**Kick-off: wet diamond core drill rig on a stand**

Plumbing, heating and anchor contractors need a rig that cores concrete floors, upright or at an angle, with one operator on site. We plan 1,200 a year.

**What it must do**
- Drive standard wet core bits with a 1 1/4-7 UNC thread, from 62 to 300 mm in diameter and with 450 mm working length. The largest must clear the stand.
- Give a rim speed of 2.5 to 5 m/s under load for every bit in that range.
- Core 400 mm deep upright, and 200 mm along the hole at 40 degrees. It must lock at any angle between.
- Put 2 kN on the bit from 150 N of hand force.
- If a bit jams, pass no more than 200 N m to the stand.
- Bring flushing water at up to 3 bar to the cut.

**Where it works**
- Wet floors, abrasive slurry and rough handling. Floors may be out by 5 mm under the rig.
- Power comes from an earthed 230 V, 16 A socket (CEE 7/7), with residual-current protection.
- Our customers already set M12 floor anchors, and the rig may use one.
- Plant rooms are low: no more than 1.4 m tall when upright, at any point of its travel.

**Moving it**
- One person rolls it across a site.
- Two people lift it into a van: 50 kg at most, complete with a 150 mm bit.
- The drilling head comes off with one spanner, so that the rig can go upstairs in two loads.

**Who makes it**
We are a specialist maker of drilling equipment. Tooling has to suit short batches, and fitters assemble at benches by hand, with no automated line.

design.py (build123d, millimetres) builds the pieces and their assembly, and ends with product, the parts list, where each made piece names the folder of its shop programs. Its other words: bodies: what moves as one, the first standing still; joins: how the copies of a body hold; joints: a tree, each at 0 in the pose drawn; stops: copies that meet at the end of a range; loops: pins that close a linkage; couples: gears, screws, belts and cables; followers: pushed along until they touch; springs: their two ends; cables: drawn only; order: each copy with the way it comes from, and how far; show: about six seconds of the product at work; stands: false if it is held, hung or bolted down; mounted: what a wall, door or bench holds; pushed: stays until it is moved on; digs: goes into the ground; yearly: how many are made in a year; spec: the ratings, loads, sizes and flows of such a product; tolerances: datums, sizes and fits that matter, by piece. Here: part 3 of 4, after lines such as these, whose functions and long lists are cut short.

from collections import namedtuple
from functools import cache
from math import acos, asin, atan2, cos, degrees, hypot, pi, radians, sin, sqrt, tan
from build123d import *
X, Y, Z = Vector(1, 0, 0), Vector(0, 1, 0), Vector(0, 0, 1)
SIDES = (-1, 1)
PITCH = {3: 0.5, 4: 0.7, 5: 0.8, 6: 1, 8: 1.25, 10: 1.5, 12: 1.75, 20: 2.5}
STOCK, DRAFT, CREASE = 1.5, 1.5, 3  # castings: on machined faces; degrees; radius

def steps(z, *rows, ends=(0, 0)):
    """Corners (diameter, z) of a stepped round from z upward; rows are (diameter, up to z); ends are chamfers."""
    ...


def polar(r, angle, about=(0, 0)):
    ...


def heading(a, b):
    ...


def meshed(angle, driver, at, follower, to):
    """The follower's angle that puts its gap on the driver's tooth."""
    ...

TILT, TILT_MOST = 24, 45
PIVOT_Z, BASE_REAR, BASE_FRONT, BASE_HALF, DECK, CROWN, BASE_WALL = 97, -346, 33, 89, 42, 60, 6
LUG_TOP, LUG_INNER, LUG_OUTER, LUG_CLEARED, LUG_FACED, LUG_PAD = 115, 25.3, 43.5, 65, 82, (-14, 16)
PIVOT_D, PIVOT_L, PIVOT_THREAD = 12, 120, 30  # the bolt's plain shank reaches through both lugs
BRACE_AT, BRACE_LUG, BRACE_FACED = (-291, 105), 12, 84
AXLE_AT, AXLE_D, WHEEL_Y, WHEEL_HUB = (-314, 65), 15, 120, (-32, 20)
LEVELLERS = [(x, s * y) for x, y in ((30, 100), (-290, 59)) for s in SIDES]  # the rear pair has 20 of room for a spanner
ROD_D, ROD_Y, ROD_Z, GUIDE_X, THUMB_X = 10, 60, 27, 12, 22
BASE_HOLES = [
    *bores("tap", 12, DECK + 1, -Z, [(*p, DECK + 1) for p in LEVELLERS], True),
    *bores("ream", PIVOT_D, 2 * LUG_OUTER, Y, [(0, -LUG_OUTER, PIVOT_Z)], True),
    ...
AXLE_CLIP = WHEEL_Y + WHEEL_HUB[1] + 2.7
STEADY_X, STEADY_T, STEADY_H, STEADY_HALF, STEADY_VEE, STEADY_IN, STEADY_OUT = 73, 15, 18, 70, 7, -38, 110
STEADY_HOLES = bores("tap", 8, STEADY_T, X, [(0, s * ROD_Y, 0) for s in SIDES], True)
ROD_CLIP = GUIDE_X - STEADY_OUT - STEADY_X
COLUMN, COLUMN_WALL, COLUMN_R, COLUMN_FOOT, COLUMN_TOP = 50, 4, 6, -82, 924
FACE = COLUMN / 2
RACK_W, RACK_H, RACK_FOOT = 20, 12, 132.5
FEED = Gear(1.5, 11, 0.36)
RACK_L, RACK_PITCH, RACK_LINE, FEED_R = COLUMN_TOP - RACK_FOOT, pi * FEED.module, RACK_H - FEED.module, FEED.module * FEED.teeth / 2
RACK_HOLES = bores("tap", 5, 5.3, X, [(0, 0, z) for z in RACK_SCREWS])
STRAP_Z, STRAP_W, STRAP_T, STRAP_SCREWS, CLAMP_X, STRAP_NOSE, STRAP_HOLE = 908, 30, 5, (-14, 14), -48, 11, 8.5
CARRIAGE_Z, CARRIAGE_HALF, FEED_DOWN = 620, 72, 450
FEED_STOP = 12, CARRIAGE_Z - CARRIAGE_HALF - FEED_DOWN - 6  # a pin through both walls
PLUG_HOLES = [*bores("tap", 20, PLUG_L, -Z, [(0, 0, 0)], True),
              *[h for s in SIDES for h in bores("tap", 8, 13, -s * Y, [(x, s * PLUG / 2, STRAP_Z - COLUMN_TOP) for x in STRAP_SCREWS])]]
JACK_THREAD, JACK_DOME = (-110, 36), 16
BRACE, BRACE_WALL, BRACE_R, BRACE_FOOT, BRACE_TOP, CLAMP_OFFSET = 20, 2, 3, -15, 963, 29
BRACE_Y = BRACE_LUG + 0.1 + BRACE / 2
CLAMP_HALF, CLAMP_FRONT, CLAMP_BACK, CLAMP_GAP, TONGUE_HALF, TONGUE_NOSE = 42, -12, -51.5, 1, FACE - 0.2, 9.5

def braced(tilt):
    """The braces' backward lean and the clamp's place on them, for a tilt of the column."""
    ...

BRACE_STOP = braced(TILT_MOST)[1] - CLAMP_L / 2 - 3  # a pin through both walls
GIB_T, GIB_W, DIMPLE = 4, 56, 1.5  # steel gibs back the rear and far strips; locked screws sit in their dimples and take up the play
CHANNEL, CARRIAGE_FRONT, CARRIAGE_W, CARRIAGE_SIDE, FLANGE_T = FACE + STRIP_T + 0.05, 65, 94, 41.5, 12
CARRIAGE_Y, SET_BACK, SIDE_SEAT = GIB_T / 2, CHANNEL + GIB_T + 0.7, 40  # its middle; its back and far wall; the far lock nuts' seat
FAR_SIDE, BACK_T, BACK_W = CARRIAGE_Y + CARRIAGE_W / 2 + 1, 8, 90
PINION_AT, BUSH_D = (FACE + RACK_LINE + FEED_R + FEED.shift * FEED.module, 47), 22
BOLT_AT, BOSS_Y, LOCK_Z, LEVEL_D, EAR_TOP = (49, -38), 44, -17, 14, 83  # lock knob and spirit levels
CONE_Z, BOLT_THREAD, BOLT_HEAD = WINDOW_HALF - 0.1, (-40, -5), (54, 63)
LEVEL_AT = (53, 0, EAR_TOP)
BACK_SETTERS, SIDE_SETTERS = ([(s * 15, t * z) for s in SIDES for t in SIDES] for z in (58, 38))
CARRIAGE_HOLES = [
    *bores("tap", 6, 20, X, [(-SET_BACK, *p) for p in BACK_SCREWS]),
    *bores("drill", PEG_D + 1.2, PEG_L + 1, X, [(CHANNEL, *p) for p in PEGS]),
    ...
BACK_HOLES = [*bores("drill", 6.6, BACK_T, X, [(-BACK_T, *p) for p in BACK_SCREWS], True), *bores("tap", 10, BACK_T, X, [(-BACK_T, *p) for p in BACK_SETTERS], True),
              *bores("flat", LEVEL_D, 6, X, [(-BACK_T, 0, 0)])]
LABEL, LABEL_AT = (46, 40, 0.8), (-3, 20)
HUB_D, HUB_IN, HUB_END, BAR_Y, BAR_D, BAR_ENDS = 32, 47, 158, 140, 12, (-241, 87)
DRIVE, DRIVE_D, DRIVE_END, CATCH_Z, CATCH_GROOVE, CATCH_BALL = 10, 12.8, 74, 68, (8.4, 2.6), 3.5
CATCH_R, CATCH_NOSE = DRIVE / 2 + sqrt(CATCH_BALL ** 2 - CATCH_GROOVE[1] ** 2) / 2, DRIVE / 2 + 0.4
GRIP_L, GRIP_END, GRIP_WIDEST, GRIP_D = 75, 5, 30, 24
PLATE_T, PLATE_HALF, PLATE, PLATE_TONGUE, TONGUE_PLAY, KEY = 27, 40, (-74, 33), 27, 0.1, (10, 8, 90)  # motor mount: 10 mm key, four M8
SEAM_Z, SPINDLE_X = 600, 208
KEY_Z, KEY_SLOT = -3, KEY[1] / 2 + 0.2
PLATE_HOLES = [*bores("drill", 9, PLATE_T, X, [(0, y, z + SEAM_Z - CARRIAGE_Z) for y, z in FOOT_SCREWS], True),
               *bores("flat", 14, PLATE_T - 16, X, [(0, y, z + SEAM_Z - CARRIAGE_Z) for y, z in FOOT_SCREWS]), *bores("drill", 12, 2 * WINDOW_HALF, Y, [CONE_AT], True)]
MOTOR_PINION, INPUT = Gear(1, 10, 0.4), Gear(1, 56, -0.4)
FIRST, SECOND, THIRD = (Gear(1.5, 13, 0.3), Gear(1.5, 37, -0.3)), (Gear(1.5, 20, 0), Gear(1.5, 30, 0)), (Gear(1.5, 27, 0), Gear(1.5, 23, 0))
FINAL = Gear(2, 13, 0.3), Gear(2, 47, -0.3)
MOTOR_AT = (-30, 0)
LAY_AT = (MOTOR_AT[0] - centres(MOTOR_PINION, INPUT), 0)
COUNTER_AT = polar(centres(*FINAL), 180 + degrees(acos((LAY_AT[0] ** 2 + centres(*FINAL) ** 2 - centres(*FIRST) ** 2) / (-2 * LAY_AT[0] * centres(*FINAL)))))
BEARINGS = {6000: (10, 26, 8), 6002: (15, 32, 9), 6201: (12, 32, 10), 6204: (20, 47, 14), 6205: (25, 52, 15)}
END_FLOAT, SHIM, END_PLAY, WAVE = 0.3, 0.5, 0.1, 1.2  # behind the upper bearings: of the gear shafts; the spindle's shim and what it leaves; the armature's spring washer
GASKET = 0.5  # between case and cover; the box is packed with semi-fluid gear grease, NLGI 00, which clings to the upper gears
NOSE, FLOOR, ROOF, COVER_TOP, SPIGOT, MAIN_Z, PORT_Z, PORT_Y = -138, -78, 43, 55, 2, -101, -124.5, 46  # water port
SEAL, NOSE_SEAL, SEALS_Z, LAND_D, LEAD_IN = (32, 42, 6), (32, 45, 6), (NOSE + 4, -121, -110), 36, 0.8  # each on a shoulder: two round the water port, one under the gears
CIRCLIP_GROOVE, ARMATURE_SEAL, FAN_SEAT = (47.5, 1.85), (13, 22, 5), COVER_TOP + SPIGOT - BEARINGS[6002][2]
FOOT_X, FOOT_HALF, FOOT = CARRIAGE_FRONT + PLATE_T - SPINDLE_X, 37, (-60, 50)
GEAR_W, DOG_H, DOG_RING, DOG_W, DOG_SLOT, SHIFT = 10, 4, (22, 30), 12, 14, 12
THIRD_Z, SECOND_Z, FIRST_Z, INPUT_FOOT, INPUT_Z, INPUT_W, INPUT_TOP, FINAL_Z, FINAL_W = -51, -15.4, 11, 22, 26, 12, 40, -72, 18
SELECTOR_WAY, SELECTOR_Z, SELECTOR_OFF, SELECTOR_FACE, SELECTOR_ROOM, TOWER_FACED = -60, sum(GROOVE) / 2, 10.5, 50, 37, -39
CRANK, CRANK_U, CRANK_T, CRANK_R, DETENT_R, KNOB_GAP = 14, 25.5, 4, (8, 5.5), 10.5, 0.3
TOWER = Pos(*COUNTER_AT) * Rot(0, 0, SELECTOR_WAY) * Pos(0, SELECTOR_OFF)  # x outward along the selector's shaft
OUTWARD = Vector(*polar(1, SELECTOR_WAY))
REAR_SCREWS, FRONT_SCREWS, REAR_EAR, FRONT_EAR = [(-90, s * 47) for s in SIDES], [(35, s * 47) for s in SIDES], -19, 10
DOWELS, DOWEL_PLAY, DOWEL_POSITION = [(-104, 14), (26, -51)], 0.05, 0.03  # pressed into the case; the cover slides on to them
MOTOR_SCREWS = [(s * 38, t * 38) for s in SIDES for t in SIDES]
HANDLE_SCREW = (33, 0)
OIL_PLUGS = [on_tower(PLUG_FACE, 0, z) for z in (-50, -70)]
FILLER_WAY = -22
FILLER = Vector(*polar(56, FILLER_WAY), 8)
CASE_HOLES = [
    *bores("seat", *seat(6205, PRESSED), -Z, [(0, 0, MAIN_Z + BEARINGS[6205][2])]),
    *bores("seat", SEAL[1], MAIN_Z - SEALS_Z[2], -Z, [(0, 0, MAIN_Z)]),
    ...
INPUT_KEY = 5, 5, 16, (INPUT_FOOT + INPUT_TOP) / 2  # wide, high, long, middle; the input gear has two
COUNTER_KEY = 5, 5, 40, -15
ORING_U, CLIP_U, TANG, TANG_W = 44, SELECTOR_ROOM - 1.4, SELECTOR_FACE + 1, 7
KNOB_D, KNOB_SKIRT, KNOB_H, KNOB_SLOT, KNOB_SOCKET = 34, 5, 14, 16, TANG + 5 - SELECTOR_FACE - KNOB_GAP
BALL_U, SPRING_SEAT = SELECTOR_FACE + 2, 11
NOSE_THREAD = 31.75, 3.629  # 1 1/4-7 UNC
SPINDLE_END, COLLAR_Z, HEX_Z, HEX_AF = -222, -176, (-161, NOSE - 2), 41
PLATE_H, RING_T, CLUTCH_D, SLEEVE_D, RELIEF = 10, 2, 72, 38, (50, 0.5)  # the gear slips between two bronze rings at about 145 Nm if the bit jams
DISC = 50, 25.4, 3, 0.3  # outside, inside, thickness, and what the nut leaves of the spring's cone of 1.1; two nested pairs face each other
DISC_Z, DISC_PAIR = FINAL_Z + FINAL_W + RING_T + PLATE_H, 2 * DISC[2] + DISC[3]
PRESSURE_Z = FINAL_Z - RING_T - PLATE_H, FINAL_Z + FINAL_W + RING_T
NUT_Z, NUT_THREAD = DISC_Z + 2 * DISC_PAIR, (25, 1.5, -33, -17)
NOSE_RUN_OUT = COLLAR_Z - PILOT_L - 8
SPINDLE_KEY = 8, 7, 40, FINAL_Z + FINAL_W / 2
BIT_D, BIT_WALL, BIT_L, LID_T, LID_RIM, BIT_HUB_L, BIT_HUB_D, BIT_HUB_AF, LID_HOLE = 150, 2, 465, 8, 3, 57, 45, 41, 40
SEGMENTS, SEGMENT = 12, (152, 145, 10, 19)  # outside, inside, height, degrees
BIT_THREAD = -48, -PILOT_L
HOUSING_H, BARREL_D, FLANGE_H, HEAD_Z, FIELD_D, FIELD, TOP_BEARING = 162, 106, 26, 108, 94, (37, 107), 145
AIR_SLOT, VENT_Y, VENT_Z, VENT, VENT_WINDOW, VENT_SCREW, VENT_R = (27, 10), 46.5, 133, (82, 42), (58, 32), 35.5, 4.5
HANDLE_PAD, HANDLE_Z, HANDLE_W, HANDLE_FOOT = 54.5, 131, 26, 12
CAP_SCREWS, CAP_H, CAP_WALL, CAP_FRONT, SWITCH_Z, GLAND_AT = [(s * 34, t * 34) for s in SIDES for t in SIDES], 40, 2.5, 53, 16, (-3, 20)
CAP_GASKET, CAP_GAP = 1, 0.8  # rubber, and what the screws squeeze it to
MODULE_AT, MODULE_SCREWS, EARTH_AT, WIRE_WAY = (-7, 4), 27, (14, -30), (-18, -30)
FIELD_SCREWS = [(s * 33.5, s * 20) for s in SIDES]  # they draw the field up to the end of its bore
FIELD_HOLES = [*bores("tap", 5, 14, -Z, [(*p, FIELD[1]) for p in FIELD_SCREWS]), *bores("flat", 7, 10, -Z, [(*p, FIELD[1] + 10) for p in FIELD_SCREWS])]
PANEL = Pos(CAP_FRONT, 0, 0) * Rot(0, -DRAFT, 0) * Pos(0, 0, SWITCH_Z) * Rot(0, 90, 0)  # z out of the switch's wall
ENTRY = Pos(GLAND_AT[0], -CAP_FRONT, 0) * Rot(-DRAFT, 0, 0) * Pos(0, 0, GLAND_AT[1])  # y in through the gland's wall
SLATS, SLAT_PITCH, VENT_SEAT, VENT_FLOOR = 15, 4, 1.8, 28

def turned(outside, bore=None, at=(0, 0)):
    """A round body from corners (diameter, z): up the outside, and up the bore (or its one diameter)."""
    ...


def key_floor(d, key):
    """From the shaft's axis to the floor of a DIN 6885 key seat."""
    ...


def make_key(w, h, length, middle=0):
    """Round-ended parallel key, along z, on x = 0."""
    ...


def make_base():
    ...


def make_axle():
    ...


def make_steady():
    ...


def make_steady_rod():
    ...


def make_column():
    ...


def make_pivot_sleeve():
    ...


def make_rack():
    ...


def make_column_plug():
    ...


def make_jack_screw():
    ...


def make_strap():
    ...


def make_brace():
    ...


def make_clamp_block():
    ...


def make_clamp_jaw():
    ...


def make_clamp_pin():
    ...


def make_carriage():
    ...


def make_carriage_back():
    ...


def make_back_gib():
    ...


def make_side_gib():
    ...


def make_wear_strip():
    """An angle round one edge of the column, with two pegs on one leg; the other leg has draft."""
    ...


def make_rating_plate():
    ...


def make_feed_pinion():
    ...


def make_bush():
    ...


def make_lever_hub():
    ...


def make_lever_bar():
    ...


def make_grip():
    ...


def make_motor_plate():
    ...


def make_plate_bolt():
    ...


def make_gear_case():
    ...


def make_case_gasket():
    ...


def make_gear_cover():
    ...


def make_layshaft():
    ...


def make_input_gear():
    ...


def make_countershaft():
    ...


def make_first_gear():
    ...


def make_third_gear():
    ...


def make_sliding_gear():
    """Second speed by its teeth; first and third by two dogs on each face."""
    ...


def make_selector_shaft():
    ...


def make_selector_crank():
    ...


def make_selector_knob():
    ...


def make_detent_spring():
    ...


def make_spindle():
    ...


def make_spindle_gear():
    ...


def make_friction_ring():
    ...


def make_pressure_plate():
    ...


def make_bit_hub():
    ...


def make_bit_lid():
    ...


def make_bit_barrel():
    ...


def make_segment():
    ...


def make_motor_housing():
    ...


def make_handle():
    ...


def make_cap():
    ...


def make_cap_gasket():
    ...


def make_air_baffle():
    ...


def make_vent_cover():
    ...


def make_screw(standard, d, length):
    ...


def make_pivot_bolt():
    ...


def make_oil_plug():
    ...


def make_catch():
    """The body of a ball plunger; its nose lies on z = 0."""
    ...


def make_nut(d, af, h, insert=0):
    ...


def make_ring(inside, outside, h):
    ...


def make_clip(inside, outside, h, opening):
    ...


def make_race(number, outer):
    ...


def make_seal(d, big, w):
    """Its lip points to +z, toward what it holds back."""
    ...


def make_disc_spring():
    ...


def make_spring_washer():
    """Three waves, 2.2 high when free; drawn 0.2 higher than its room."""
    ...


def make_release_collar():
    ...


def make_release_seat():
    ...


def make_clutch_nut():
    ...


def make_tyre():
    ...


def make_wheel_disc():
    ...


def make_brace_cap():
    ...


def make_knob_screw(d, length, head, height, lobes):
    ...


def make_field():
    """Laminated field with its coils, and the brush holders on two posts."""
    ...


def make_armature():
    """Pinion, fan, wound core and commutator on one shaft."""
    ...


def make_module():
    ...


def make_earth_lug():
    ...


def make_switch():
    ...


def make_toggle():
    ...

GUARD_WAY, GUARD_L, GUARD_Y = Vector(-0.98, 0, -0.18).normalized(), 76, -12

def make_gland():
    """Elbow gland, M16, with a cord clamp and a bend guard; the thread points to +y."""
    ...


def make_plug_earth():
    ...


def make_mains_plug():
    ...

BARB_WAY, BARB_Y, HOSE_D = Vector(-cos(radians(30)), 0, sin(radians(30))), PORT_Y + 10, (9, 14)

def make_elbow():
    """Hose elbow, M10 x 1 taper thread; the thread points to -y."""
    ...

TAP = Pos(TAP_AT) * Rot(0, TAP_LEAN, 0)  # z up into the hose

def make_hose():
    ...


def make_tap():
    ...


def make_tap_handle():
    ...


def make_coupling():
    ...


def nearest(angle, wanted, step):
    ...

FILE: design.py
def aim(frame, point, way):
    """A place with its z along way."""
    return frame * Plane(Vector(point), z_dir=way).location


def seated(frame, holes, kind, d, sunk=0):
    """Places of the screws that enter these holes, so far below their mouths."""
    return [aim(frame, h.at + h.way * sunk, -h.way) for h in holes if (h.kind, h.d) == (kind, d)]


def at(frame, *point):
    return [round(v, 4) for v in (frame * Pos(*point)).position]


def way(frame, vector):
    return [round(v, 6) for v in (frame * Pos(vector)).position - frame.position]


GROUND, ACROSS, FLIP = Location(), Rot(90, 0, 0), Rot(180, 0, 0)
POST = Pos(0, 0, PIVOT_Z) * Rot(0, -TILT, 0)
BRACES = Pos(BRACE_AT[0], 0, BRACE_AT[1]) * Rot(0, -braced(TILT)[0], 0)
CLAMP = BRACES * Pos(CLAMP_OFFSET, 0, braced(TILT)[1])
SLED, GEARBOX = POST * Pos(0, 0, CARRIAGE_Z), POST * Pos(SPINDLE_X, 0, SEAM_Z)
LEVER_TURN = nearest(180 + degrees((CARRIAGE_Z + PINION_AT[1] - RACK_FOOT - RACK_PITCH / 2) / FEED_R), 70 - TILT, 360 / FEED.teeth)
LEVER = SLED * Pos(PINION_AT[0], 0, PINION_AT[1]) * ACROSS * Rot(0, 0, LEVER_TURN)
BAR = LEVER * Pos(0, 0, BAR_Y) * Rot(0, 90, 0)
MOTOR = GEARBOX * Pos(*MOTOR_AT, COVER_TOP)
HEAD = MOTOR * Pos(0, 0, HOUSING_H)
CAP = HEAD * Pos(0, 0, CAP_GAP)
COUNTER_TURN = meshed(0, SECOND[0], LAY_AT, SECOND[1], COUNTER_AT)
LAY, COUNTER, SPIN = GEARBOX * Pos(*LAY_AT), GEARBOX * Pos(*COUNTER_AT) * Rot(0, 0, COUNTER_TURN), GEARBOX * Rot(0, 0, 20)
FIRST_TURN, THIRD_TURN = (nearest(meshed(0, a, LAY_AT, b, COUNTER_AT) - COUNTER_TURN, 0, 360 / b.teeth) for a, b in (FIRST, THIRD))
SHIFTER = GEARBOX * TOWER * Pos(0, 0, SELECTOR_Z) * Plane.YZ.location
BIT = SPIN * Pos(0, 0, COLLAR_Z - BIT_HUB_L)
WHEELS = [Pos(AXLE_AT[0], s * WHEEL_Y, AXLE_AT[1]) * Rot(-s * 90, 0, 0) for s in SIDES]

RODS = [Pos(STEADY_X, s * ROD_Y, ROD_Z) * Rot(0, 90, 0) for s in SIDES]
VENTS = [MOTOR * Plane((0, s * VENT_Y, VENT_Z), X, s * Y).location for s in SIDES]
GLAND, PLUG_AT = CAP * ENTRY, Pos(-370, 190, 0) * Rot(0, 0, 35)
LEVELLER_Z, THUMB_L, LOCK_L, SETTER_TIP = 62, 25, 30, CHANNEL + GIB_T - DIMPLE
BACK, BARB, CATCH = SLED * Pos(-SET_BACK, 0, 0), aim(GEARBOX, (0, BARB_Y, PORT_Z), BARB_WAY), aim(LEVER, (0, 0, CATCH_Z), Y)
RACES = {"Main bearing": (6205, [SPIN * Pos(0, 0, MAIN_Z)]), "Thrust bearing": (6204, [SPIN]),
         "Small bearing": (6000, [LAY * Pos(0, 0, FLOOR - 8), LAY * Pos(0, 0, ROOF), COUNTER * Pos(0, 0, ROOF)]),
         "Middle bearing": (6201, [COUNTER * Pos(0, 0, FLOOR - 10), MOTOR * Pos(0, 0, TOP_BEARING)]), "Fan bearing": (6002, [MOTOR * Pos(0, 0, SPIGOT - 9)])}


def copies(piece, *places):
    return [place * piece for place in places]


def races(name, outer):
    return copies(make_race(RACES[name][0], outer), *RACES[name][1])


if __name__ == "__main__":
    assembly = Compound(children=[
        GROUND * make_base(),  # Base-1
        *copies(make_screw(4017, 12, 60), *[Pos(*p, LEVELLER_Z) for p in LEVELLERS]),  # Levelling screw

        *copies(make_nut(12, 18, 10.8), *[Pos(*p, LEVELLER_Z - 10.8) for p in LEVELLERS]),  # Levelling nut
        Pos(AXLE_AT[0], 0, AXLE_AT[1]) * ACROSS * make_axle(),  # Axle-1
        *copies(make_wheel_disc(), *WHEELS),  # Wheel disc
        *copies(make_tyre(), *WHEELS),  # Tyre
        *copies(make_ring(15, 28, 2.5), *[w * Pos(0, 0, WHEEL_HUB[1] + 0.2) for w in WHEELS]),  # Wheel washer
        *copies(make_clip(12, 23, 1.3, 10.5), *[w * Pos(0, 0, AXLE_CLIP - WHEEL_Y + 0.02) for w in WHEELS]),  # Wheel clip
        Pos(STEADY_X, 0, ROD_Z) * make_steady(),  # Steady-1
        *copies(make_steady_rod(), *RODS),  # Steady rod
        *copies(make_clip(8, 16, 1, 7), *[r * Pos(0, 0, ROD_CLIP - 1.02) * Rot(0, 0, 180) for r in RODS], SHIFTER * Pos(0, 0, CLIP_U + 0.02) * Rot(0, 0, -90)),  # Small clip
        Pos(THUMB_X, -ROD_Y, ROD_Z + ROD_D / 2 + THUMB_L) * make_knob_screw(6, THUMB_L, 17, 19, 12),  # Thumb screw-1
        POST * make_column(),  # Column-1
        *copies(make_ring(13, 24, 2.5), *[aim(POST, (0, s * LUG_OUTER, 0), s * Y) for s in SIDES]),  # Pivot washer
        POST * ACROSS * make_pivot_sleeve(),  # Pivot sleeve-1
        POST * Pos(0, -LUG_OUTER - 2.5, 0) * ACROSS * make_pivot_bolt(),  # Pivot bolt-1
        aim(POST, (0, LUG_OUTER + 2.5, 0), Y) * make_nut(12, 18, 10.8, 3.6),  # Pivot nut-1
        POST * Pos(FACE, 0, RACK_FOOT) * make_rack(),  # Rack-1
        *copies(make_screw(4762, 5, 8), *seated(POST * Pos(FACE, 0, RACK_FOOT), RACK_HOLES, "tap", 5, -COLUMN_WALL)),  # Rack screw
        aim(POST, (FACE, *FEED_STOP), -X) * make_ring(0, 12, 65),  # Feed stop-1
        POST * Pos(0, 0, COLUMN_TOP) * make_column_plug(),  # Column plug-1
        POST * Pos(0, 0, COLUMN_TOP) * Rot(0, 0, -55) * make_jack_screw(),  # Jack screw-1
        *copies(make_nut(20, 30, 18), *[POST * Pos(0, 0, COLUMN_TOP + z) for z in (0, 18)]),  # Jack nut
        *copies(make_strap(), *[POST * Pos(0, y, STRAP_Z) * ACROSS for y in (-FACE, FACE + STRAP_T)]),  # Strap
        *copies(make_screw(7380, 8, 20), *[aim(POST, (x, s * (FACE + STRAP_T), STRAP_Z), s * Y) for s in SIDES for x in (CLAMP_X, *STRAP_SCREWS)]),  # Strap screw
        CLAMP * ACROSS * make_clamp_pin(),  # Clamp pin-1
        CLAMP * make_clamp_block(),  # Clamp block-1
        CLAMP * make_clamp_jaw(),  # Clamp jaw-1
        aim(CLAMP, (CLAMP_BACK, 0, 0), -X) * make_ring(10.5, 20, 2),  # Clamp washer-1
        aim(CLAMP, (CLAMP_BACK - 2, 0, 0), -X) * make_screw(4017, 10, 40),  # Clamp bolt-1
        *copies(make_brace(), *[BRACES * Pos(0, s * BRACE_Y, 0) for s in SIDES]),  # Brace
        *copies(make_brace_cap(), *[BRACES * Pos(0, s * BRACE_Y, BRACE_TOP) for s in SIDES]),  # Brace cap
        *copies(make_ring(0, 6, 30), *[aim(BRACES, (BRACE / 2, s * BRACE_Y, BRACE_STOP), -X) for s in SIDES]),  # Tilt stop
        BRACES * Pos(0, -BRACE_Y - BRACE / 2, 0) * ACROSS * make_screw(4017, 10, 80),  # Brace bolt-1
        aim(BRACES, (0, BRACE_Y + BRACE / 2, 0), Y) * make_nut(10, 16, 8.4, 3),  # Brace nut-1
        SLED * make_carriage(),  # Carriage-1
        BACK * make_carriage_back(),  # Carriage back-1
        *copies(make_screw(7380, 6, 25), *seated(BACK, BACK_HOLES, "drill", 6.6)),  # Back screw
        SLED * Plane((-CHANNEL, 0, 0), -Y, -X).location * make_back_gib(),  # Back gib-1
        SLED * Plane((0, CHANNEL, 0), -X, Y).location * make_side_gib(),  # Side gib-1
        *copies(make_screw(4026, 10, 16), *[aim(SLED, (-SETTER_TIP - 16, *p), -X) for p in BACK_SETTERS]),  # Back setting screw
        *copies(make_nut(10, 16, 5), *seated(BACK, BACK_HOLES, "tap", 10)),  # Back setting nut
        *copies(make_screw(4026, 8, 16), *[aim(SLED, (x, SETTER_TIP + 16, z), Y) for x, z in SIDE_SETTERS]),  # Side setting screw
        *copies(make_nut(8, 13, 4), *[aim(SLED, (x, SIDE_SEAT, z), Y) for x, z in SIDE_SETTERS]),  # Side setting nut
        *copies(make_wear_strip(), *[SLED * turn * Pos(0.05, 0.05, 0) for turn in (GROUND, FLIP, Rot(0, 0, 180), Rot(0, 180, 0))]),  # Wear strip
        SLED * Pos(CARRIAGE_FRONT + STOCK - 2, CARRIAGE_Y - CARRIAGE_SIDE, LABEL_AT[1]) * Rot(0, 0, -DRAFT) * Pos(LABEL_AT[0] - CARRIAGE_FRONT, 0, 0) * ACROSS * make_rating_plate(),  # Rating plate-1
        *copies(make_ring(0, LEVEL_D - 0.1, 7), SLED * Pos(LEVEL_AT) * Pos(0, 0, -6), aim(BACK, (6 - BACK_T, 0, 0), -X)),  # Level
        aim(SLED, (0, FACE + LOCK_L, LOCK_Z), Y) * make_knob_screw(8, LOCK_L, 40, 22, 6),  # Lock knob-1
        LEVER * make_feed_pinion(),  # Feed pinion-1
        *copies(make_bush(), LEVER, LEVER * FLIP),  # Bush
        LEVER * make_lever_hub(),  # Lever hub-1
        CATCH * Pos(0, 0, CATCH_NOSE) * make_catch(),  # Hub catch-1
        CATCH * Pos(0, 0, CATCH_R) * Sphere(CATCH_BALL / 2),  # Catch ball-1
        BAR * make_lever_bar(),  # Lever bar-1
        aim(LEVER, (0, BAR_D / 2 + 10, BAR_Y), Y) * make_screw(4026, 5, 10),  # Bar screw-1
        *copies(make_grip(), BAR * Pos(0, 0, BAR_ENDS[1] + GRIP_END - GRIP_L), BAR * Pos(0, 0, BAR_ENDS[0] - GRIP_END + GRIP_L) * FLIP),  # Grip
        SLED * Pos(CARRIAGE_FRONT, 0, 0) * make_motor_plate(),  # Motor plate-1
        SLED * Pos(BOLT_AT[0], 0, BOLT_AT[1]) * ACROSS * make_plate_bolt(),  # Plate bolt-1
        GEARBOX * Pos(FOOT_X - KEY[1] / 2, 0, KEY_Z) * make_key(*KEY),  # Mount key-1
        *copies(make_screw(4762, 8, 30), *seated(SLED * Pos(CARRIAGE_FRONT, 0, 0), PLATE_HOLES, "flat", 14, PLATE_T - 16)),  # Mount screw
        GEARBOX * make_gear_case(),  # Gear case-1
        GEARBOX * Pos(0, 0, -GASKET) * make_case_gasket(),  # Case gasket-1
        GEARBOX * make_gear_cover(),  # Gear cover-1
        *copies(make_ring(0, 4, 12), *[GEARBOX * Pos(*p, -6) for p in DOWELS]),  # Dowel
        *copies(make_screw(4762, 6, 30), *seated(GEARBOX, CASE_HOLES, "flat", 11, 3)),  # Rear case screw
        *copies(make_screw(4762, 6, 25), *[GEARBOX * Pos(*p, FRONT_EAR) for p in FRONT_SCREWS], *[MOTOR * Pos(*p, ROOF - COVER_TOP) * FLIP for p in MOTOR_SCREWS],
                MOTOR * Pos(HANDLE_SCREW[0] - MOTOR_AT[0], 0, HANDLE_FOOT), aim(MOTOR, (HANDLE_PAD + 13, 0, HANDLE_Z), X)),  # Housing screw
        *copies(make_ring(6.2, 10, 1), *[MOTOR * Pos(*p, ROOF - COVER_TOP) for p in MOTOR_SCREWS]),  # Screw ring
        *copies(make_ring(8.2, 11.5, 1), *[aim(GEARBOX, p, OUTWARD) for p in OIL_PLUGS]),  # Plug ring
        *copies(make_oil_plug(), *[aim(GEARBOX, p + OUTWARD, OUTWARD) for p in OIL_PLUGS]),  # Oil plug
        aim(GEARBOX, FILLER, Vector(*polar(1, FILLER_WAY))) * make_screw(4026, 8, 8),  # Filler plug-1
        GEARBOX * Pos(0, 0, SEALS_Z[0]) * make_seal(*NOSE_SEAL),  # Nose seal-1
        *copies(make_seal(*SEAL), GEARBOX * Pos(0, 0, SEALS_Z[1] + SEAL[2]) * FLIP, GEARBOX * Pos(0, 0, SEALS_Z[2])),  # Lip seal
        GEARBOX * Pos(0, 0, SEALS_Z[0] - 1.8) * make_clip(39, CIRCLIP_GROOVE[0], 1.75, 8),  # Seal circlip-1
        GEARBOX * Pos(*MOTOR_AT, FAN_SEAT - 0.4) * FLIP * make_seal(*ARMATURE_SEAL),  # Armature seal-1
        *races("Main bearing", False),  # Main bearing inner
        *races("Main bearing", True),  # Main bearing outer
        *races("Thrust bearing", False),  # Thrust bearing inner
        *races("Thrust bearing", True),  # Thrust bearing outer
        *races("Small bearing", False),  # Small bearing inner
        *races("Small bearing", True),  # Small bearing outer
        *races("Middle bearing", False),  # Middle bearing inner
        *races("Middle bearing", True),  # Middle bearing outer
        *races("Fan bearing", False),  # Fan bearing inner
        *races("Fan bearing", True),  # Fan bearing outer
        GEARBOX * Pos(0, 0, BEARINGS[6204][2]) * make_ring(37, 47, SHIM),  # Bearing shim-1
        MOTOR * Pos(0, 0, TOP_BEARING + BEARINGS[6201][2]) * make_spring_washer(),  # Spring washer-1
        LAY * make_layshaft(),  # Layshaft-1
        *copies(make_key(*INPUT_KEY), *[LAY * Rot(0, 0, a) * Pos(key_floor(16, INPUT_KEY)) for a in (0, 180)]),  # Input key
        LAY * make_input_gear(),  # Input gear-1
        COUNTER * Pos(0, 0, FIRST_Z + GEAR_W + 0.15) * make_clip(11.4, 14, 1, 2),  # Small snap ring-1
        LAY * Pos(0, 0, INPUT_TOP + 0.05) * make_clip(15.4, 18.9, 1.2, 2),  # Input snap ring-1
        COUNTER * make_countershaft(),  # Countershaft-1
        COUNTER * Pos(key_floor(16, COUNTER_KEY)) * make_key(*COUNTER_KEY),  # Sliding key-1
        COUNTER * Pos(0, 0, THIRD_Z + GEAR_W + 0.15) * make_clip(15.4, 18.9, 1.2, 2),  # Snap ring-1
        COUNTER * Pos(0, 0, THIRD_Z) * Rot(0, 0, THIRD_TURN) * make_third_gear(),  # Third gear-1
        COUNTER * make_sliding_gear(),  # Sliding gear-1
        COUNTER * Pos(0, 0, FIRST_Z) * Rot(0, 0, FIRST_TURN) * make_first_gear(),  # First gear-1
        SHIFTER * make_selector_shaft(),  # Selector shaft-1
        SHIFTER * Pos(0, 0, CRANK_U) * make_selector_crank(),  # Selector crank-1
        SHIFTER * Pos(-CRANK, 0, CRANK_U + CRANK_T - 16) * make_ring(0, 6, 16),  # Selector pin-1
        SHIFTER * Pos(0, 0, ORING_U) * Torus(4.25, 0.75),  # Selector O-ring-1
        SHIFTER * Pos(0, 0, SELECTOR_FACE + KNOB_GAP) * make_selector_knob(),  # Selector knob-1
        SHIFTER * Pos(DETENT_R, 0, BALL_U) * Sphere(2.5),  # Detent ball-1
        SHIFTER * Pos(DETENT_R, 0, BALL_U + 2.5) * make_detent_spring(),  # Detent spring-1
        *copies(make_screw(4762, 4, 12), SHIFTER * Pos(0, 0, SELECTOR_FACE + KNOB_GAP + KNOB_H - 3), *[CAP * Pos(*p, 3) for p in CAP_SCREWS]),  # Small screw
        SPIN * make_spindle(),  # Spindle-1
        SPIN * Pos(key_floor(25, SPINDLE_KEY)) * make_key(*SPINDLE_KEY),  # Clutch key-1
        SPIN * Pos(0, 0, PRESSURE_Z[0] - 2) * make_ring(25.1, 33, 2),  # Support washer-1
        *copies(make_pressure_plate(), *[SPIN * Pos(0, 0, z) for z in PRESSURE_Z]),  # Pressure plate
        *copies(make_friction_ring(), SPIN * Pos(0, 0, FINAL_Z - RING_T), SPIN * Pos(0, 0, PRESSURE_Z[1]) * FLIP),  # Friction ring
        GEARBOX * Pos(0, 0, FINAL_Z) * Rot(0, 0, meshed(COUNTER_TURN, FINAL[0], COUNTER_AT, FINAL[1], (0, 0))) * make_spindle_gear(),  # Spindle gear-1
        *copies(make_disc_spring(), *[SPIN * Pos(0, 0, DISC_Z + DISC_PAIR) * turn * Pos(0, 0, k * DISC[2]) for turn in (FLIP, GROUND) for k in (0, 1)]),  # Disc spring
        SPIN * Pos(0, 0, NUT_Z) * make_clutch_nut(),  # Clutch nut-1
        SPIN * Pos(0, 0, -2) * make_ring(20.1, 28, 2),  # Thrust washer-1
        SPIN * Pos(0, 0, COLLAR_Z) * make_release_seat(),  # Release seat-1
        SPIN * Pos(0, 0, COLLAR_Z) * make_release_collar(),  # Release collar-1
        SPIN * Pos(0, 0, COLLAR_Z) * make_bit_hub(),  # Bit hub-1
        BIT * Pos(0, 0, -LID_T) * make_bit_lid(),  # Bit lid-1
        BIT * Pos(0, 0, -BIT_L) * make_bit_barrel(),  # Bit barrel-1

        *copies(make_segment(), *[BIT * Pos(0, 0, -BIT_L) * Rot(0, 0, 360 * k / SEGMENTS - 12) for k in range(SEGMENTS)]),  # Diamond segment
        MOTOR * make_motor_housing(),  # Motor housing-1
        MOTOR * make_field(),  # Motor field-1
        MOTOR * make_air_baffle(),  # Air baffle-1
        *copies(make_screw(4762, 5, 65), *[HEAD * Pos(*p) for p in FIELD_SCREWS]),  # Field screw
        HEAD * Pos(*WIRE_WAY) * turned(steps(-9, (12.2, 0), (14, 1.5)), 8),  # Grommet-1
        MOTOR * Rot(0, 0, meshed(0, INPUT, LAY_AT, MOTOR_PINION, MOTOR_AT)) * make_armature(),  # Armature-1
        MOTOR * make_handle(),  # Handle-1
        *copies(make_vent_cover(), *VENTS),  # Vent cover
        *copies(make_screw(7045, 3, 8), *[v * Pos(s * VENT_SCREW, 0, VENT_SEAT) for v in VENTS for s in SIDES]),  # Vent screw
        HEAD * Pos(*MODULE_AT) * make_module(),  # Soft-start module-1
        *copies(make_screw(7045, 4, 8), *[HEAD * Pos(MODULE_AT[0] + s * MODULE_SCREWS, MODULE_AT[1] + 8, 2.5) for s in SIDES]),  # Module screw
        HEAD * Pos(*EARTH_AT) * make_earth_lug(),  # Earth lug-1
        HEAD * Pos(*EARTH_AT, 0.8) * make_screw(7045, 4, 8),  # Earth screw-1
        HEAD * make_cap_gasket(),  # Cap gasket-1
        CAP * make_cap(),  # Cap-1
        CAP * PANEL * make_switch(),  # Switch-1
        CAP * PANEL * Pos(0, 0, 3.2) * Rot(0, 12, 0) * make_toggle(),  # Switch toggle-1
        CAP * PANEL * make_nut(12, 18, 6),  # Switch nut-1
        GLAND * make_gland(),  # Cord gland-1
        aim(GLAND, (0, CAP_WALL, 0), Y) * make_nut(16, 24, 8),  # Gland nut-1
        PLUG_AT * make_mains_plug(),  # Mains plug-1
        PLUG_AT * make_plug_earth(),  # Plug earth-1
        GEARBOX * Pos(0, BARB_Y, PORT_Z) * make_elbow(),  # Water elbow-1
        GEARBOX * make_hose(),  # Hose-1
        *copies(make_ring(HOSE_D[1] - 0.4, HOSE_D[1] + 0.8, 10), BARB * Pos(0, 0, 13), GEARBOX * TAP * Pos(0, 0, 2)),  # Hose ferrule
        GEARBOX * TAP * make_tap(),  # Tap-1
        GEARBOX * TAP * Pos(0, 0, -22) * make_tap_handle(),  # Tap handle-1
        GEARBOX * TAP * Pos(0, 0, -48) * make_coupling(),  # Hose coupling-1
    ])


# ---- The product
RED, SILVER, ZINC, GREY = "#d8321e paint", "#c9c9c5 paint", "zinc steel", "#474d55 plastic"
CAST, BAR_AL, MILD, FREE_CUT, GEAR_STEEL, NYLON = "aluminium A356", "aluminium 6061-T6", "mild steel S235", "free-cutting steel 11SMnPb30", "case-hardening steel 16MnCr5", "PA6-GF30 V0"
MADE = {
    (CAST, RED): ["Base", "Carriage"], (CAST, SILVER): ["Gear case", "Gear cover", "Motor housing", "Handle"],
    (BAR_AL, "aluminium"): ["Steady", "Column plug", "Clamp block", "Clamp jaw"], (BAR_AL, SILVER): ["Motor plate", "Selector knob"], ("aluminium 5052-H32", "black paint"): ["Rating plate"],
    (MILD, ZINC): ["Column", "Brace", "Strap", "Back gib", "Side gib"], ("alloy steel 42CrMo4", ZINC): ["Lever bar", "Rack", "Plate bolt"],
    (MILD, RED): ["Carriage back", "Bit hub", "Bit lid", "Bit barrel"], (MILD, "steel"): ["Selector crank"],
    (FREE_CUT, ZINC): ["Axle", "Steady rod", "Jack screw", "Clamp pin", "Lever hub", "Selector shaft", "Pivot sleeve"], ("steel C45", "steel"): ["Pressure plate"],
    (GEAR_STEEL, "blackened steel"): ["Feed pinion"], (GEAR_STEEL, "steel"): ["Layshaft", "Input gear", "Countershaft", "First gear", "Third gear", "Sliding gear", "Spindle gear"],
    ("stainless steel 420", "stainless steel"): ["Spindle"], ("stainless steel 304", "stainless steel"): ["Detent spring"], ("phosphor bronze", "bronze"): ["Bush", "Friction ring"],
    ("acetal (POM)", "white plastic"): ["Wear strip"], ("rubber EPDM", "black rubber"): ["Grip", "Cap gasket"], ("card", "card"): ["Case gasket"],
    (NYLON, GREY): ["Cap", "Vent cover"], (NYLON, "black plastic"): ["Air baffle"]}
STANDARD = {
    "Levelling screw": "ISO4017 M12x60", "Levelling nut": "ISO4032 M12", "Wheel washer": "ISO7089 M14", "Wheel clip": "DIN6799 12", "Small clip": "DIN6799 8",
    "Pivot nut": "ISO7040 M12", "Rack screw": "ISO4762 M5x8, with thread lock DIN 267-27", "Feed stop": "ISO2338 12x65", "Jack nut": "ISO4032 M20",
    "Strap screw": "ISO7380 M8x20, with thread lock DIN 267-27", "Clamp washer": "ISO7089 M10", "Clamp bolt": "ISO4017 M10x40", "Tilt stop": "ISO2338 6x30", "Brace bolt": "ISO4017 M10x80",
    "Brace nut": "ISO7040 M10", "Back screw": "ISO7380 M6x25", "Bar screw": "ISO4026 M5x10",
    "Mount screw": "ISO4762 M8x30", "Dowel": "ISO2338 4x12", "Rear case screw": "ISO4762 M6x30", "Housing screw": "ISO4762 M6x25",
    "Selector pin": "ISO2338 6x16", "Selector O-ring": "ORING 7x1.5", "Detent ball": "BALL 5", "Small screw": "ISO4762 M4x12", "Vent screw": "ISO7045 M3x8",
    "Module screw": "ISO7045 M4x8", "Earth screw": "ISO7045 M4x8", "Switch nut": "ISO4035 M12x1", "Gland nut": "ISO4035 M16x1.5", "Field screw": "ISO4762 M5x65",
    "Back setting screw": "ISO4026 M10x16", "Back setting nut": "ISO4035 M10", "Side setting screw": "ISO4026 M8x16", "Side setting nut": "ISO4035 M8", "Pivot washer": "ISO7089 M12",
    **{f"{name} {ring}": f"BEARING {number}" for name, (number, _) in RACES.items() for ring in ("inner", "outer")}}
WHEEL, MOTOR_SET = "wheel 125 x 38, rubber tyre on a steel disc, bore 15", "universal motor set 230 V 3420 W, 15000 rpm, with brushes, fan and pinion"
PLUNGER = "spring ball plunger M6 x 10 with thread lock, ball 3.5, 20 N"
SWITCH, BALL_TAP = "two-pole toggle switch 250 V 20 A, sealed bush M12, IP67", "mini ball valve G1/4 with hose tail, 10 bar"
RELEASE = "two-part quick-release ring for core bits 1 1/4-7, ground faces, with ramps and a retaining O-ring"
MAINS = "earthed mains plug CEE 7/7, 230 V 16 A, with fuse, residual-current breaker and no-volt release"
UNITS = {  # name: what is bought, material, finish, grams
    "Wheel disc": (WHEEL, "steel", ZINC, 260), "Tyre": (WHEEL, "rubber", "black rubber", 290), "Brace cap": ("ribbed tube plug 20 x 20", "HDPE", "black plastic", 2),
    "Thumb screw": ("knurled thumb screw M6 x 25", "steel", "black plastic", 10), "Lock knob": ("star knob M8 x 30 with brass tip", "steel", "black plastic", 30),
    "Pivot bolt": ("hexagon bolt ISO 4014 M12x120, 8.8", "steel", ZINC, 120), "Hub catch": (PLUNGER, "stainless steel 304", "stainless steel", 1.5), "Catch ball": (PLUNGER, "stainless steel 420", "stainless steel", 0.2),
    "Oil plug": ("hexagon screw plug DIN 7604 M8x1", "steel", ZINC, 7), "Filler plug": ("taper screw plug DIN 906 M8x1, with sealing coat", "steel", ZINC, 2),
    "Plug ring": ("sealing ring DIN 7603 8x11.5x1", "copper", "copper", 0.5), "Screw ring": ("sealing ring DIN 7603 6x10x1", "copper", "copper", 0.4),
    "Bearing shim": ("shim ring DIN 988 37x47x0.5, chosen to leave 0.1 of end play", "steel", "steel", 3), "Spring washer": ("wave spring washer 25.5x31.5x0.4, 3 waves, 2.2 free, 60 N", "spring steel", "blackened steel", 0.8),
    "Release seat": (RELEASE, "alloy steel 42CrMo4", ZINC, 40), "Release collar": (RELEASE, "alloy steel 42CrMo4", ZINC, 120),
    "Level": ("circular spirit level 14 x 7", "acrylic", "#b8d84a plastic", 1), "Mount key": ("parallel key DIN 6885 10x8x90", "steel", "steel", 55),
    "Input key": ("parallel key DIN 6885 5x5x16", "steel", "steel", 3),
    "Sliding key": ("parallel key DIN 6885 5x5x40", "steel", "steel", 8), "Clutch key": ("parallel key DIN 6885 8x7x40", "steel", "steel", 17),
    "Small snap ring": ("snap ring for shaft 12", "spring steel", "blackened steel", 0.5), "Snap ring": ("snap ring for shaft 16", "spring steel", "blackened steel", 1),
    "Input snap ring": ("snap ring for shaft 16", "spring steel", "blackened steel", 1), "Nose seal": ("radial shaft seal 32x45x6 NBR, 10 bar", "rubber NBR", "black rubber", 9),
    "Lip seal": ("radial shaft seal 32x42x6 NBR, 10 bar", "rubber NBR", "black rubber", 7), "Armature seal": ("radial shaft seal 13x22x5 FKM", "rubber FKM", "black rubber", 3),
    "Seal circlip": ("bore circlip DIN 472 45x1.75, stainless", "stainless spring steel 301", "stainless steel", 5), "Grommet": ("cable grommet 8 for a hole of 12", "rubber EPDM", "black rubber", 1),
    "Support washer": ("support washer 25x33x2, hardened", "steel", "steel", 6), "Thrust washer": ("support washer 20x28x2, hardened", "steel", "steel", 5),
    "Disc spring": ("disc spring DIN 2093 50x25.4x3", "spring steel", "blackened steel", 34), "Clutch nut": ("self-locking shaft nut M25x1.5", "steel", "steel", 30),
    "Diamond segment": ("diamond segment 24 x 3.5 x 10", "sintered steel", RED, 7), "Motor field": (MOTOR_SET, "steel", "#2a2a2a paint", 2300), "Armature": (MOTOR_SET, "steel", "#1c1c1c paint", 1700),
    "Soft-start module": ("soft-start and overload module 230 V 20 A, potted", "PBT-GF30 V0", "black plastic", 70), "Switch": (SWITCH, "PBT-GF30 V0", "black plastic", 25),
    "Switch toggle": (SWITCH, "brass", "chrome", 2), "Cord gland": ("elbow cable gland M16 with cord clamp and bend guard", "PA6", "black plastic", 22),
    "Mains plug": (MAINS, "PC V0", "black plastic", 180), "Plug earth": (MAINS, "brass", "brass", 3),
    "Earth lug": ("earth ring lug M4 with toothed lock washer", "brass", "brass", 0.4),
    "Water elbow": ("hose elbow M10x1 for 9 mm hose", "brass", "brass", 30), "Hose": ("braided PVC hose 9 x 14, 10 bar", "PVC soft", "clear", 45),
    "Hose ferrule": ("crimp ferrule for a hose of 14", "stainless steel 304", "stainless steel", 2),
    "Tap": (BALL_TAP, "brass", "chrome", 80), "Tap handle": (BALL_TAP, "PA6", "#8e1c24 plastic", 8), "Hose coupling": ("hose quick coupling G1/4 with water stop", "brass", "brass", 110)}


def thread(male, d, pitch, a, b):
    return {"threads": [{"male": male, "d": d, "pitch": pitch, "from": a, "to": b}]}


def tapped(holes):
    return {"threads": [{"male": False, "d": h.d, "pitch": h.pitch, "from": h.at, "to": h.at + h.way * h.depth} for h in holes if h.kind == "tap"]}


EXTRA = {
    "Thumb screw": thread(True, 6, 1, [0, 0, 0], [0, 0, -THUMB_L]), "Lock knob": thread(True, 8, 1.25, [0, 0, 0], [0, 0, -LOCK_L]),
    "Clutch nut": thread(False, *NUT_THREAD[:2], [0, 0, 0], [0, 0, 9]), "Switch": thread(True, 12, 1, [0, 0, -CAP_WALL], [0, 0, 7]),
    "Cord gland": thread(True, 16, 1.5, [0, 0, 0], [0, 12, 0]), "Water elbow": thread(True, 10, 1, [0, -8, 0], [0, -19, 0]),
    "Tap": thread(True, 13, 1.337, [0, 0, -48], [0, 0, -58]), "Hose coupling": thread(False, 13, 1.337, [0, 0, 0], [0, 0, -10]),
    "Spindle": thread(True, *NOSE_THREAD, [0, 0, SPINDLE_END], [0, 0, NOSE_RUN_OUT]), "Bit hub": thread(False, *NOSE_THREAD, *[[0, 0, z] for z in BIT_THREAD]),
    "Pivot bolt": thread(True, 12, 1.75, [0, 0, PIVOT_THREAD - PIVOT_L], [0, 0, -PIVOT_L]), "Hub catch": thread(True, 6, 1, [0, 0, 0], [0, 0, 10]),
    **{name: thread(True, 8, 1, [0, 0, 0], [0, 0, -8]) for name in ("Oil plug", "Filler plug")}, "Plate bolt": thread(True, 10, 1.5, *[[0, 0, z] for z in BOLT_THREAD]), "Carriage": tapped(CARRIAGE_HOLES),
    "Jack screw": thread(True, 20, 2.5, [0, 0, JACK_THREAD[0]], [0, 0, JACK_THREAD[1] - 4]), "Column plug": tapped(PLUG_HOLES),
    "Steady rod": thread(True, 8, 1.25, [0, 0, 2.5], [0, 0, 13]),
    "Steady": tapped(STEADY_HOLES), "Base": tapped(BASE_HOLES), "Motor field": tapped(FIELD_HOLES),
    "Hose": {"tube": HOSE_D[1], "flexible": True}, **{name: {"flexible": True} for name in ("Small snap ring", "Input snap ring", "Snap ring", "Seal circlip", "Spring washer")},
    "Detent ball": {"material": "stainless steel 420"}, "Wheel clip": {"finish": ZINC}}


def names(text):
    """ "Pin 1 2, Post" gives Pin-1, Pin-2, Post-1."""
    out = []
    for item in text.split(", "):
        numbers = [w for w in item.split() if w.isdigit()]
        out += [f"{' '.join(w for w in item.split() if not w.isdigit())}-{n}" for n in numbers or [1]]
    return out


def put(text, frame=None, vector=None, travel=40, **more):
    """A step of assembly; @name is a group."""
    return {"put": [text] if text[0] == "@" else names(text), **({"from": way(frame, vector), "travel": travel} if frame else {}), **more}


def group(name, steps, frame, vector, travel, **more):
    return [{"group": name, "steps": steps}, put("@" + name, frame, vector, travel, **more)]


def ring_pair(name, k=1):
    return f"{name} inner {k}, {name} outer {k}"


def joint(name, kind, on, moves, frame, axis=Z, **more):
    return {"name": name, "type": kind, "on": on, "moves": moves, "at": at(frame, 0, 0, 0), "axis": way(frame, axis), **more}


def geared(follows, drive, pair, between):
    return {"follows": follows, "drive": drive, "ratio": -pair[0].teeth / pair[1].teeth, "between": names(between)}


def lead(d, finish, *through):
    return {"d": d, "finish": finish, "through": [[body, at(frame, *point), way(frame, Vector(heading).normalized())] for body, frame, point, heading in through]}


def wire(finish, *through, then=()):
    """A core under the cap, through (point, heading) pairs."""
    return lead(2.5, finish, *[("carriage", HEAD, *p) for p in through], *then)


RETRACTED = {"aside": {name: way(SHIFTER, Z * 6.5) for name in names("Selector shaft, Selector crank, Selector pin, Selector O-ring")}}
FREED, UNCLAMPED, FEED_RATE = {"lock": 360}, {"clamp bolt": 360}, FEED_R * pi / 180
GROUNDED = (60 - LEVELLER_Z) / PITCH[12] * 360  # a levelling screw meets the floor; it goes on by 7 and lifts the base
ELBOW = [("carriage", GLAND, Y * 12, -Y), ("carriage", GLAND, Y * (GUARD_Y + 7), -Y)]  # the sheath ends behind its clamp, and only the cores turn this corner
CORD = [
    *[("carriage", GLAND, GUARD_WAY * k + Y * GUARD_Y, GUARD_WAY) for k in (7, GUARD_L - 10)],
    ("carriage", POST, (58, -48, 815), (-0.6, 0.6, -0.5)), ("carriage", POST, (43, 8, 775), (-0.2, 0.8, -0.5)), ("carriage", POST, (0, 58, 720), (-0.6, 0.3, -0.7)),
    ("carriage", POST, (-50, 78, 650), (-0.6, 0.1, -0.8)), ("base", GROUND, (-345, 80, 430), (0, 0, -1)), ("base", GROUND, (-335, 110, 200), (-0.1, 0.3, -1)),
    ("base", GROUND, (-440, 100, 8), (-0.95, -0.3, -0.1)), ("base", GROUND, (-565, 95, 4.5), (-0.2, 1, 0)), ("base", PLUG_AT, (-40, 0, 12), (1, 0, 0))]
gears = [
    put("Layshaft"), put("Input key 1", LAY, X), put("Input key 2", LAY, -X), put(ring_pair("Small bearing"), LAY, -Z),
    *[put(name, LAY, Z) for name in ("Input gear", "Input snap ring", ring_pair("Small bearing", 2))],
    *group("countershaft", [put("Countershaft"), put("Third gear", LAY, Z, 120), put("Snap ring", LAY, Z, 120), put("Sliding key", COUNTER, X),
                            *[put(name, LAY, Z, 100) for name in ("Sliding gear", "First gear", "Small snap ring", ring_pair("Small bearing", 3))]], LAY, Vector(*polar(1, heading(LAY_AT, COUNTER_AT))), 50)]
gearbox = [
    put("Gear case"), *[put(name, GEARBOX, -Z) for name in ("Lip seal 1", "Nose seal", "Seal circlip")], *[put(name, GEARBOX, Z, 130) for name in ("Lip seal 2", ring_pair("Main bearing"), ring_pair("Middle bearing"))],
    put("Spindle", GEARBOX, -Z, 170), put("Support washer", GEARBOX, Z, 120), put("Clutch key", path=[way(SPIN, X * 5), way(SPIN, Z * 110)]),
    *[put(name, GEARBOX, Z, 120) for name in ("Pressure plate 1", "Friction ring 1", "Spindle gear", "Friction ring 2", "Pressure plate 2", *[f"Disc spring {k}" for k in (2, 1, 3, 4)],
                                              "Clutch nut", "Thrust washer", ring_pair("Thrust bearing"), "Bearing shim")],
    {"group": "selector", "steps": [put("Selector shaft"), put("Selector crank", SHIFTER, -Z), put("Selector pin", SHIFTER, -Z), put("Selector O-ring", SHIFTER, Z)]},
    put("@selector", path=[way(SHIFTER, -Z * 27), way(GEARBOX, Z * 60)]), *group("gears", gears, GEARBOX, Z, 160, **RETRACTED),
    *[put(name, GEARBOX, Z, 80) for name in ("Small clip 3", "Dowel 1 2", "Case gasket")],
    *group("knob", [put("Selector knob"), put("Detent spring", SHIFTER, -Z), put("Detent ball", SHIFTER, -Z)], SHIFTER, Z, 30), *[put(name, SHIFTER, Z) for name in ("Small screw 1", "Plug ring 1 2", "Oil plug 1 2")]]
housing = [
    put("Motor housing"), put("Spring washer", MOTOR, -Z, 170), put("Motor field", MOTOR, -Z, 170), put("Field screw 1 2", HEAD, Z, 70), put("Air baffle", MOTOR, -Z),
    *group("armature", [put("Armature"), put(ring_pair("Fan bearing"), MOTOR, -Z), put(ring_pair("Middle bearing", 2), MOTOR, Z)], MOTOR, -Z, 170)]
motor = [
    put("Gear cover"), put("Armature seal", GEARBOX, Z), *group("housing", housing, MOTOR, Z, 60), put("Screw ring 1 2 3 4", MOTOR, -Z, 60),
    put("Housing screw 3 4 5 6", MOTOR, -Z, 90), put("Handle", MOTOR, X), put("Housing screw 7", path=[way(MOTOR, Z * 30), way(MOTOR, Y * 60)]), put("Housing screw 8", MOTOR, X, 60),
    *[put(name, VENTS[k], Z) for k in (0, 1) for name in (f"Vent cover {k + 1}", f"Vent screw {2 * k + 1} {2 * k + 2}")],
    put("Grommet, Soft-start module, Earth lug, Cap gasket", HEAD, Z), put("Module screw 1 2, Earth screw", HEAD, Z),
    *group("cap", [put("Cap"), put("Switch, Switch toggle", path=[way(CAP * PANEL, -Z * 21), way(CAP, -Z * 50)]), put("Switch nut", CAP * PANEL, Z), put("Cord gland", GLAND, -Y), put("Gland nut", GLAND, Y, 15)], CAP, Z, 50),
    put("Small screw 2 3 4 5", CAP, Z, 70)]
drill_unit = [
    *gearbox, *group("motor", motor, GEARBOX, Z, 70), put("Housing screw 1 2", path=[way(GEARBOX, Z * 30), way(GEARBOX, X * 60)]), put("Rear case screw 1 2", GEARBOX, -Z, 100),
    put("Filler plug", GEARBOX, Vector(*polar(1, FILLER_WAY))), *[put(name, GEARBOX, -X, 60) for name in ("Mount key", "Motor plate", "Mount screw 1 2 3 4")], put("Water elbow", GEARBOX, Y)]
carriage = [
    put("Carriage"), put("Bush 2", LEVER, -Z, 60), put("Feed pinion", LEVER, Z, 140), put("Bush 1", LEVER, Z, 80), put("Side setting screw 1 2 3 4", SLED, Y),
    put("Side gib", path=[way(SLED, -Y * 5), way(SLED, -X * 80)]), put("Wear strip 1 2", SLED, -X, 80), put("Rating plate", SLED, -Y), put("Level 1", SLED, Z)]
back = [put("Carriage back"), put("Back setting screw 1 2 3 4, Level 2", SLED, -X), put("Back gib", SLED, X), put("Wear strip 3 4", SLED, X)]
column = [
    put("Column"), put("Pivot sleeve", POST, -Y, 60), put("Rack", POST, X), put("Rack screw 1 2 3 4 5 6 7", POST, -X, 65), put("Feed stop", POST, -X, 60),
    put("Column plug", POST, Z, 60), put("Strap 2", POST, Y), put("Strap screw 5 6", POST, Y),
    put("Clamp pin", POST, -Y), put("Strap screw 4", POST, Y), put("Clamp block", POST, -Y, 70), put("Strap 1", POST, -Y), put("Strap screw 1 2 3", POST, -Y),
    *group("jack", [put("Jack screw"), put("Jack nut 2", POST, -Z, 170), put("Jack nut 1", POST, -Z, 170)], POST, Z, 130)]

product = {
    "name": "Diamond core drill rig",
    "yearly": 1200,
    "pieces": {name: {**kind, **EXTRA.get(name, {})} for name, kind in {
        **{name: {"folder": name.lower().replace(" ", "_"), "material": material, "finish": finish} for (material, finish), family in MADE.items() for name in family},
        **{name: {"bought": size, **({"finish": ZINC} if name.endswith(("screw", "stop", "plug")) else {})} for name, size in STANDARD.items()},
        **{name: dict(zip(("bought", "material", "finish", "grams"), unit)) for name, unit in UNITS.items()}}.items()},

    "bodies": {body: names(text) for body, text in {
        "base": "Base", "near wheel": "Wheel disc 1, Tyre 1", "far wheel": "Wheel disc 2, Tyre 2", "steady": "Steady, Steady rod 1 2, Small clip 1 2", "thumb screw": "Thumb screw",
        **{f"leveller {k}": f"Levelling screw {k}, Levelling nut {k}" for k in (1, 2, 3, 4)},  # here and on the jack, the lock nuts go with their screw
        "column": "Column, Pivot sleeve, Rack, Rack screw 1 2 3 4 5 6 7, Feed stop, Column plug, Strap 1 2, Strap screw 1 2 3 4 5 6, Clamp pin", "jack": "Jack screw, Jack nut 1 2",
        "braces": "Brace 1 2, Brace cap 1 2, Tilt stop 1 2, Brace bolt, Brace nut", "clamp": "Clamp block, Clamp jaw, Clamp washer", "clamp bolt": "Clamp bolt",
        "carriage": "Carriage, Carriage back, Back screw 1 2 3 4, Back gib, Side gib, Wear strip 1 2 3 4, Rating plate, Level 1 2, Bush 1 2, Motor plate, Plate bolt, Mount key, Mount screw 1 2 3 4, "
                    "Back setting screw 1 2 3 4, Back setting nut 1 2 3 4, Side setting screw 1 2 3 4, Side setting nut 1 2 3 4, Seal circlip, Armature seal, Field screw 1 2, Grommet, "
                    "Case gasket, Cap gasket, Air baffle, Screw ring 1 2 3 4, Plug ring 1 2, Filler plug, Nose seal, Bearing shim, Spring washer, "
                    "Gear case, Gear cover, Dowel 1 2, Rear case screw 1 2, Housing screw 1 2 3 4 5 6 7 8, Oil plug 1 2, Lip seal 1 2, Main bearing outer, Thrust bearing outer, "
                    "Small bearing outer 1 2 3, Middle bearing outer 1 2, Fan bearing outer, Motor housing, Motor field, Handle, Vent cover 1 2, Vent screw 1 2 3 4, Soft-start module, "
                    "Module screw 1 2, Earth lug, Earth screw, Cap, Small screw 2 3 4 5, Switch, Switch nut, Cord gland, Gland nut, Water elbow, Hose, Hose ferrule 1 2, Tap, Hose coupling",
        "lock": "Lock knob", "pinion": "Feed pinion", "lever": "Lever hub, Hub catch, Lever bar, Bar screw, Grip 1 2", "catch": "Catch ball", "collar": "Release collar", "toggle": "Switch toggle", "tap": "Tap handle",
        "armature": "Armature, Fan bearing inner, Middle bearing inner 2",
        "layshaft": "Layshaft, Input key 1 2, Input gear, Input snap ring, Small bearing inner 1 2",
        "countershaft": "Countershaft, Sliding key, Snap ring, Small snap ring, Middle bearing inner 1, Small bearing inner 3",
        "slider": "Sliding gear", "first gear": "First gear", "third gear": "Third gear", "ball": "Detent ball",
        "selector": "Selector shaft, Selector crank, Selector pin, Selector O-ring, Small clip 3, Selector knob, Detent spring, Small screw 1",
        "spindle": "Spindle, Clutch key, Support washer, Pressure plate 1 2, Friction ring 1 2, Spindle gear, Disc spring 1 2 3 4, Clutch nut, Thrust washer, Main bearing inner, Thrust bearing inner, "
                   "Release seat, Bit hub, Bit lid, Bit barrel, Diamond segment 1 2 3 4 5 6 7 8 9 10 11 12"}.items()},
    "joins": [[*names(a), b, how] for how, pairs in {
        "press": [*[(f"Brace {k}", f"Brace cap {k}, Tilt stop {k}") for k in (1, 2)], ("Column", "Pivot sleeve, Feed stop"), ("Carriage", "Bush 1 2"), ("Lever bar", "Grip 1 2"),
                  ("Selector crank", "Selector shaft, Selector pin"), ("Countershaft", "Sliding key, Small bearing inner 3"),
                  ("Layshaft", "Input key 1 2, Small bearing inner 1 2"), ("Spindle", "Clutch key, Main bearing inner, Thrust bearing inner"),
                  ("Armature", "Fan bearing inner, Middle bearing inner 2"), ("Motor housing", "Grommet"),
                  ("Gear case", "Dowel 1 2, Nose seal, Lip seal 1 2, Main bearing outer, Middle bearing outer 1"), ("Gear cover", "Armature seal")],
        "glue": [("Carriage", "Rating plate, Level 1"), ("Carriage back", "Level 2")],
        "crimp": [("Hose", "Water elbow, Tap, Hose ferrule 1 2")], "weld": [("Bit lid", "Bit hub, Bit barrel")],
        "solder": [("Bit barrel", "Diamond segment 1 2 3 4 5 6 7 8 9 10 11 12")]  # silver-brazed one by one with a torch
    }.items() for a, others in pairs for b in names(others)],
    "joints": [
        joint("near wheel", "hinge", "base", "near wheel", WHEELS[0]), joint("far wheel", "hinge", "base", "far wheel", WHEELS[1]),
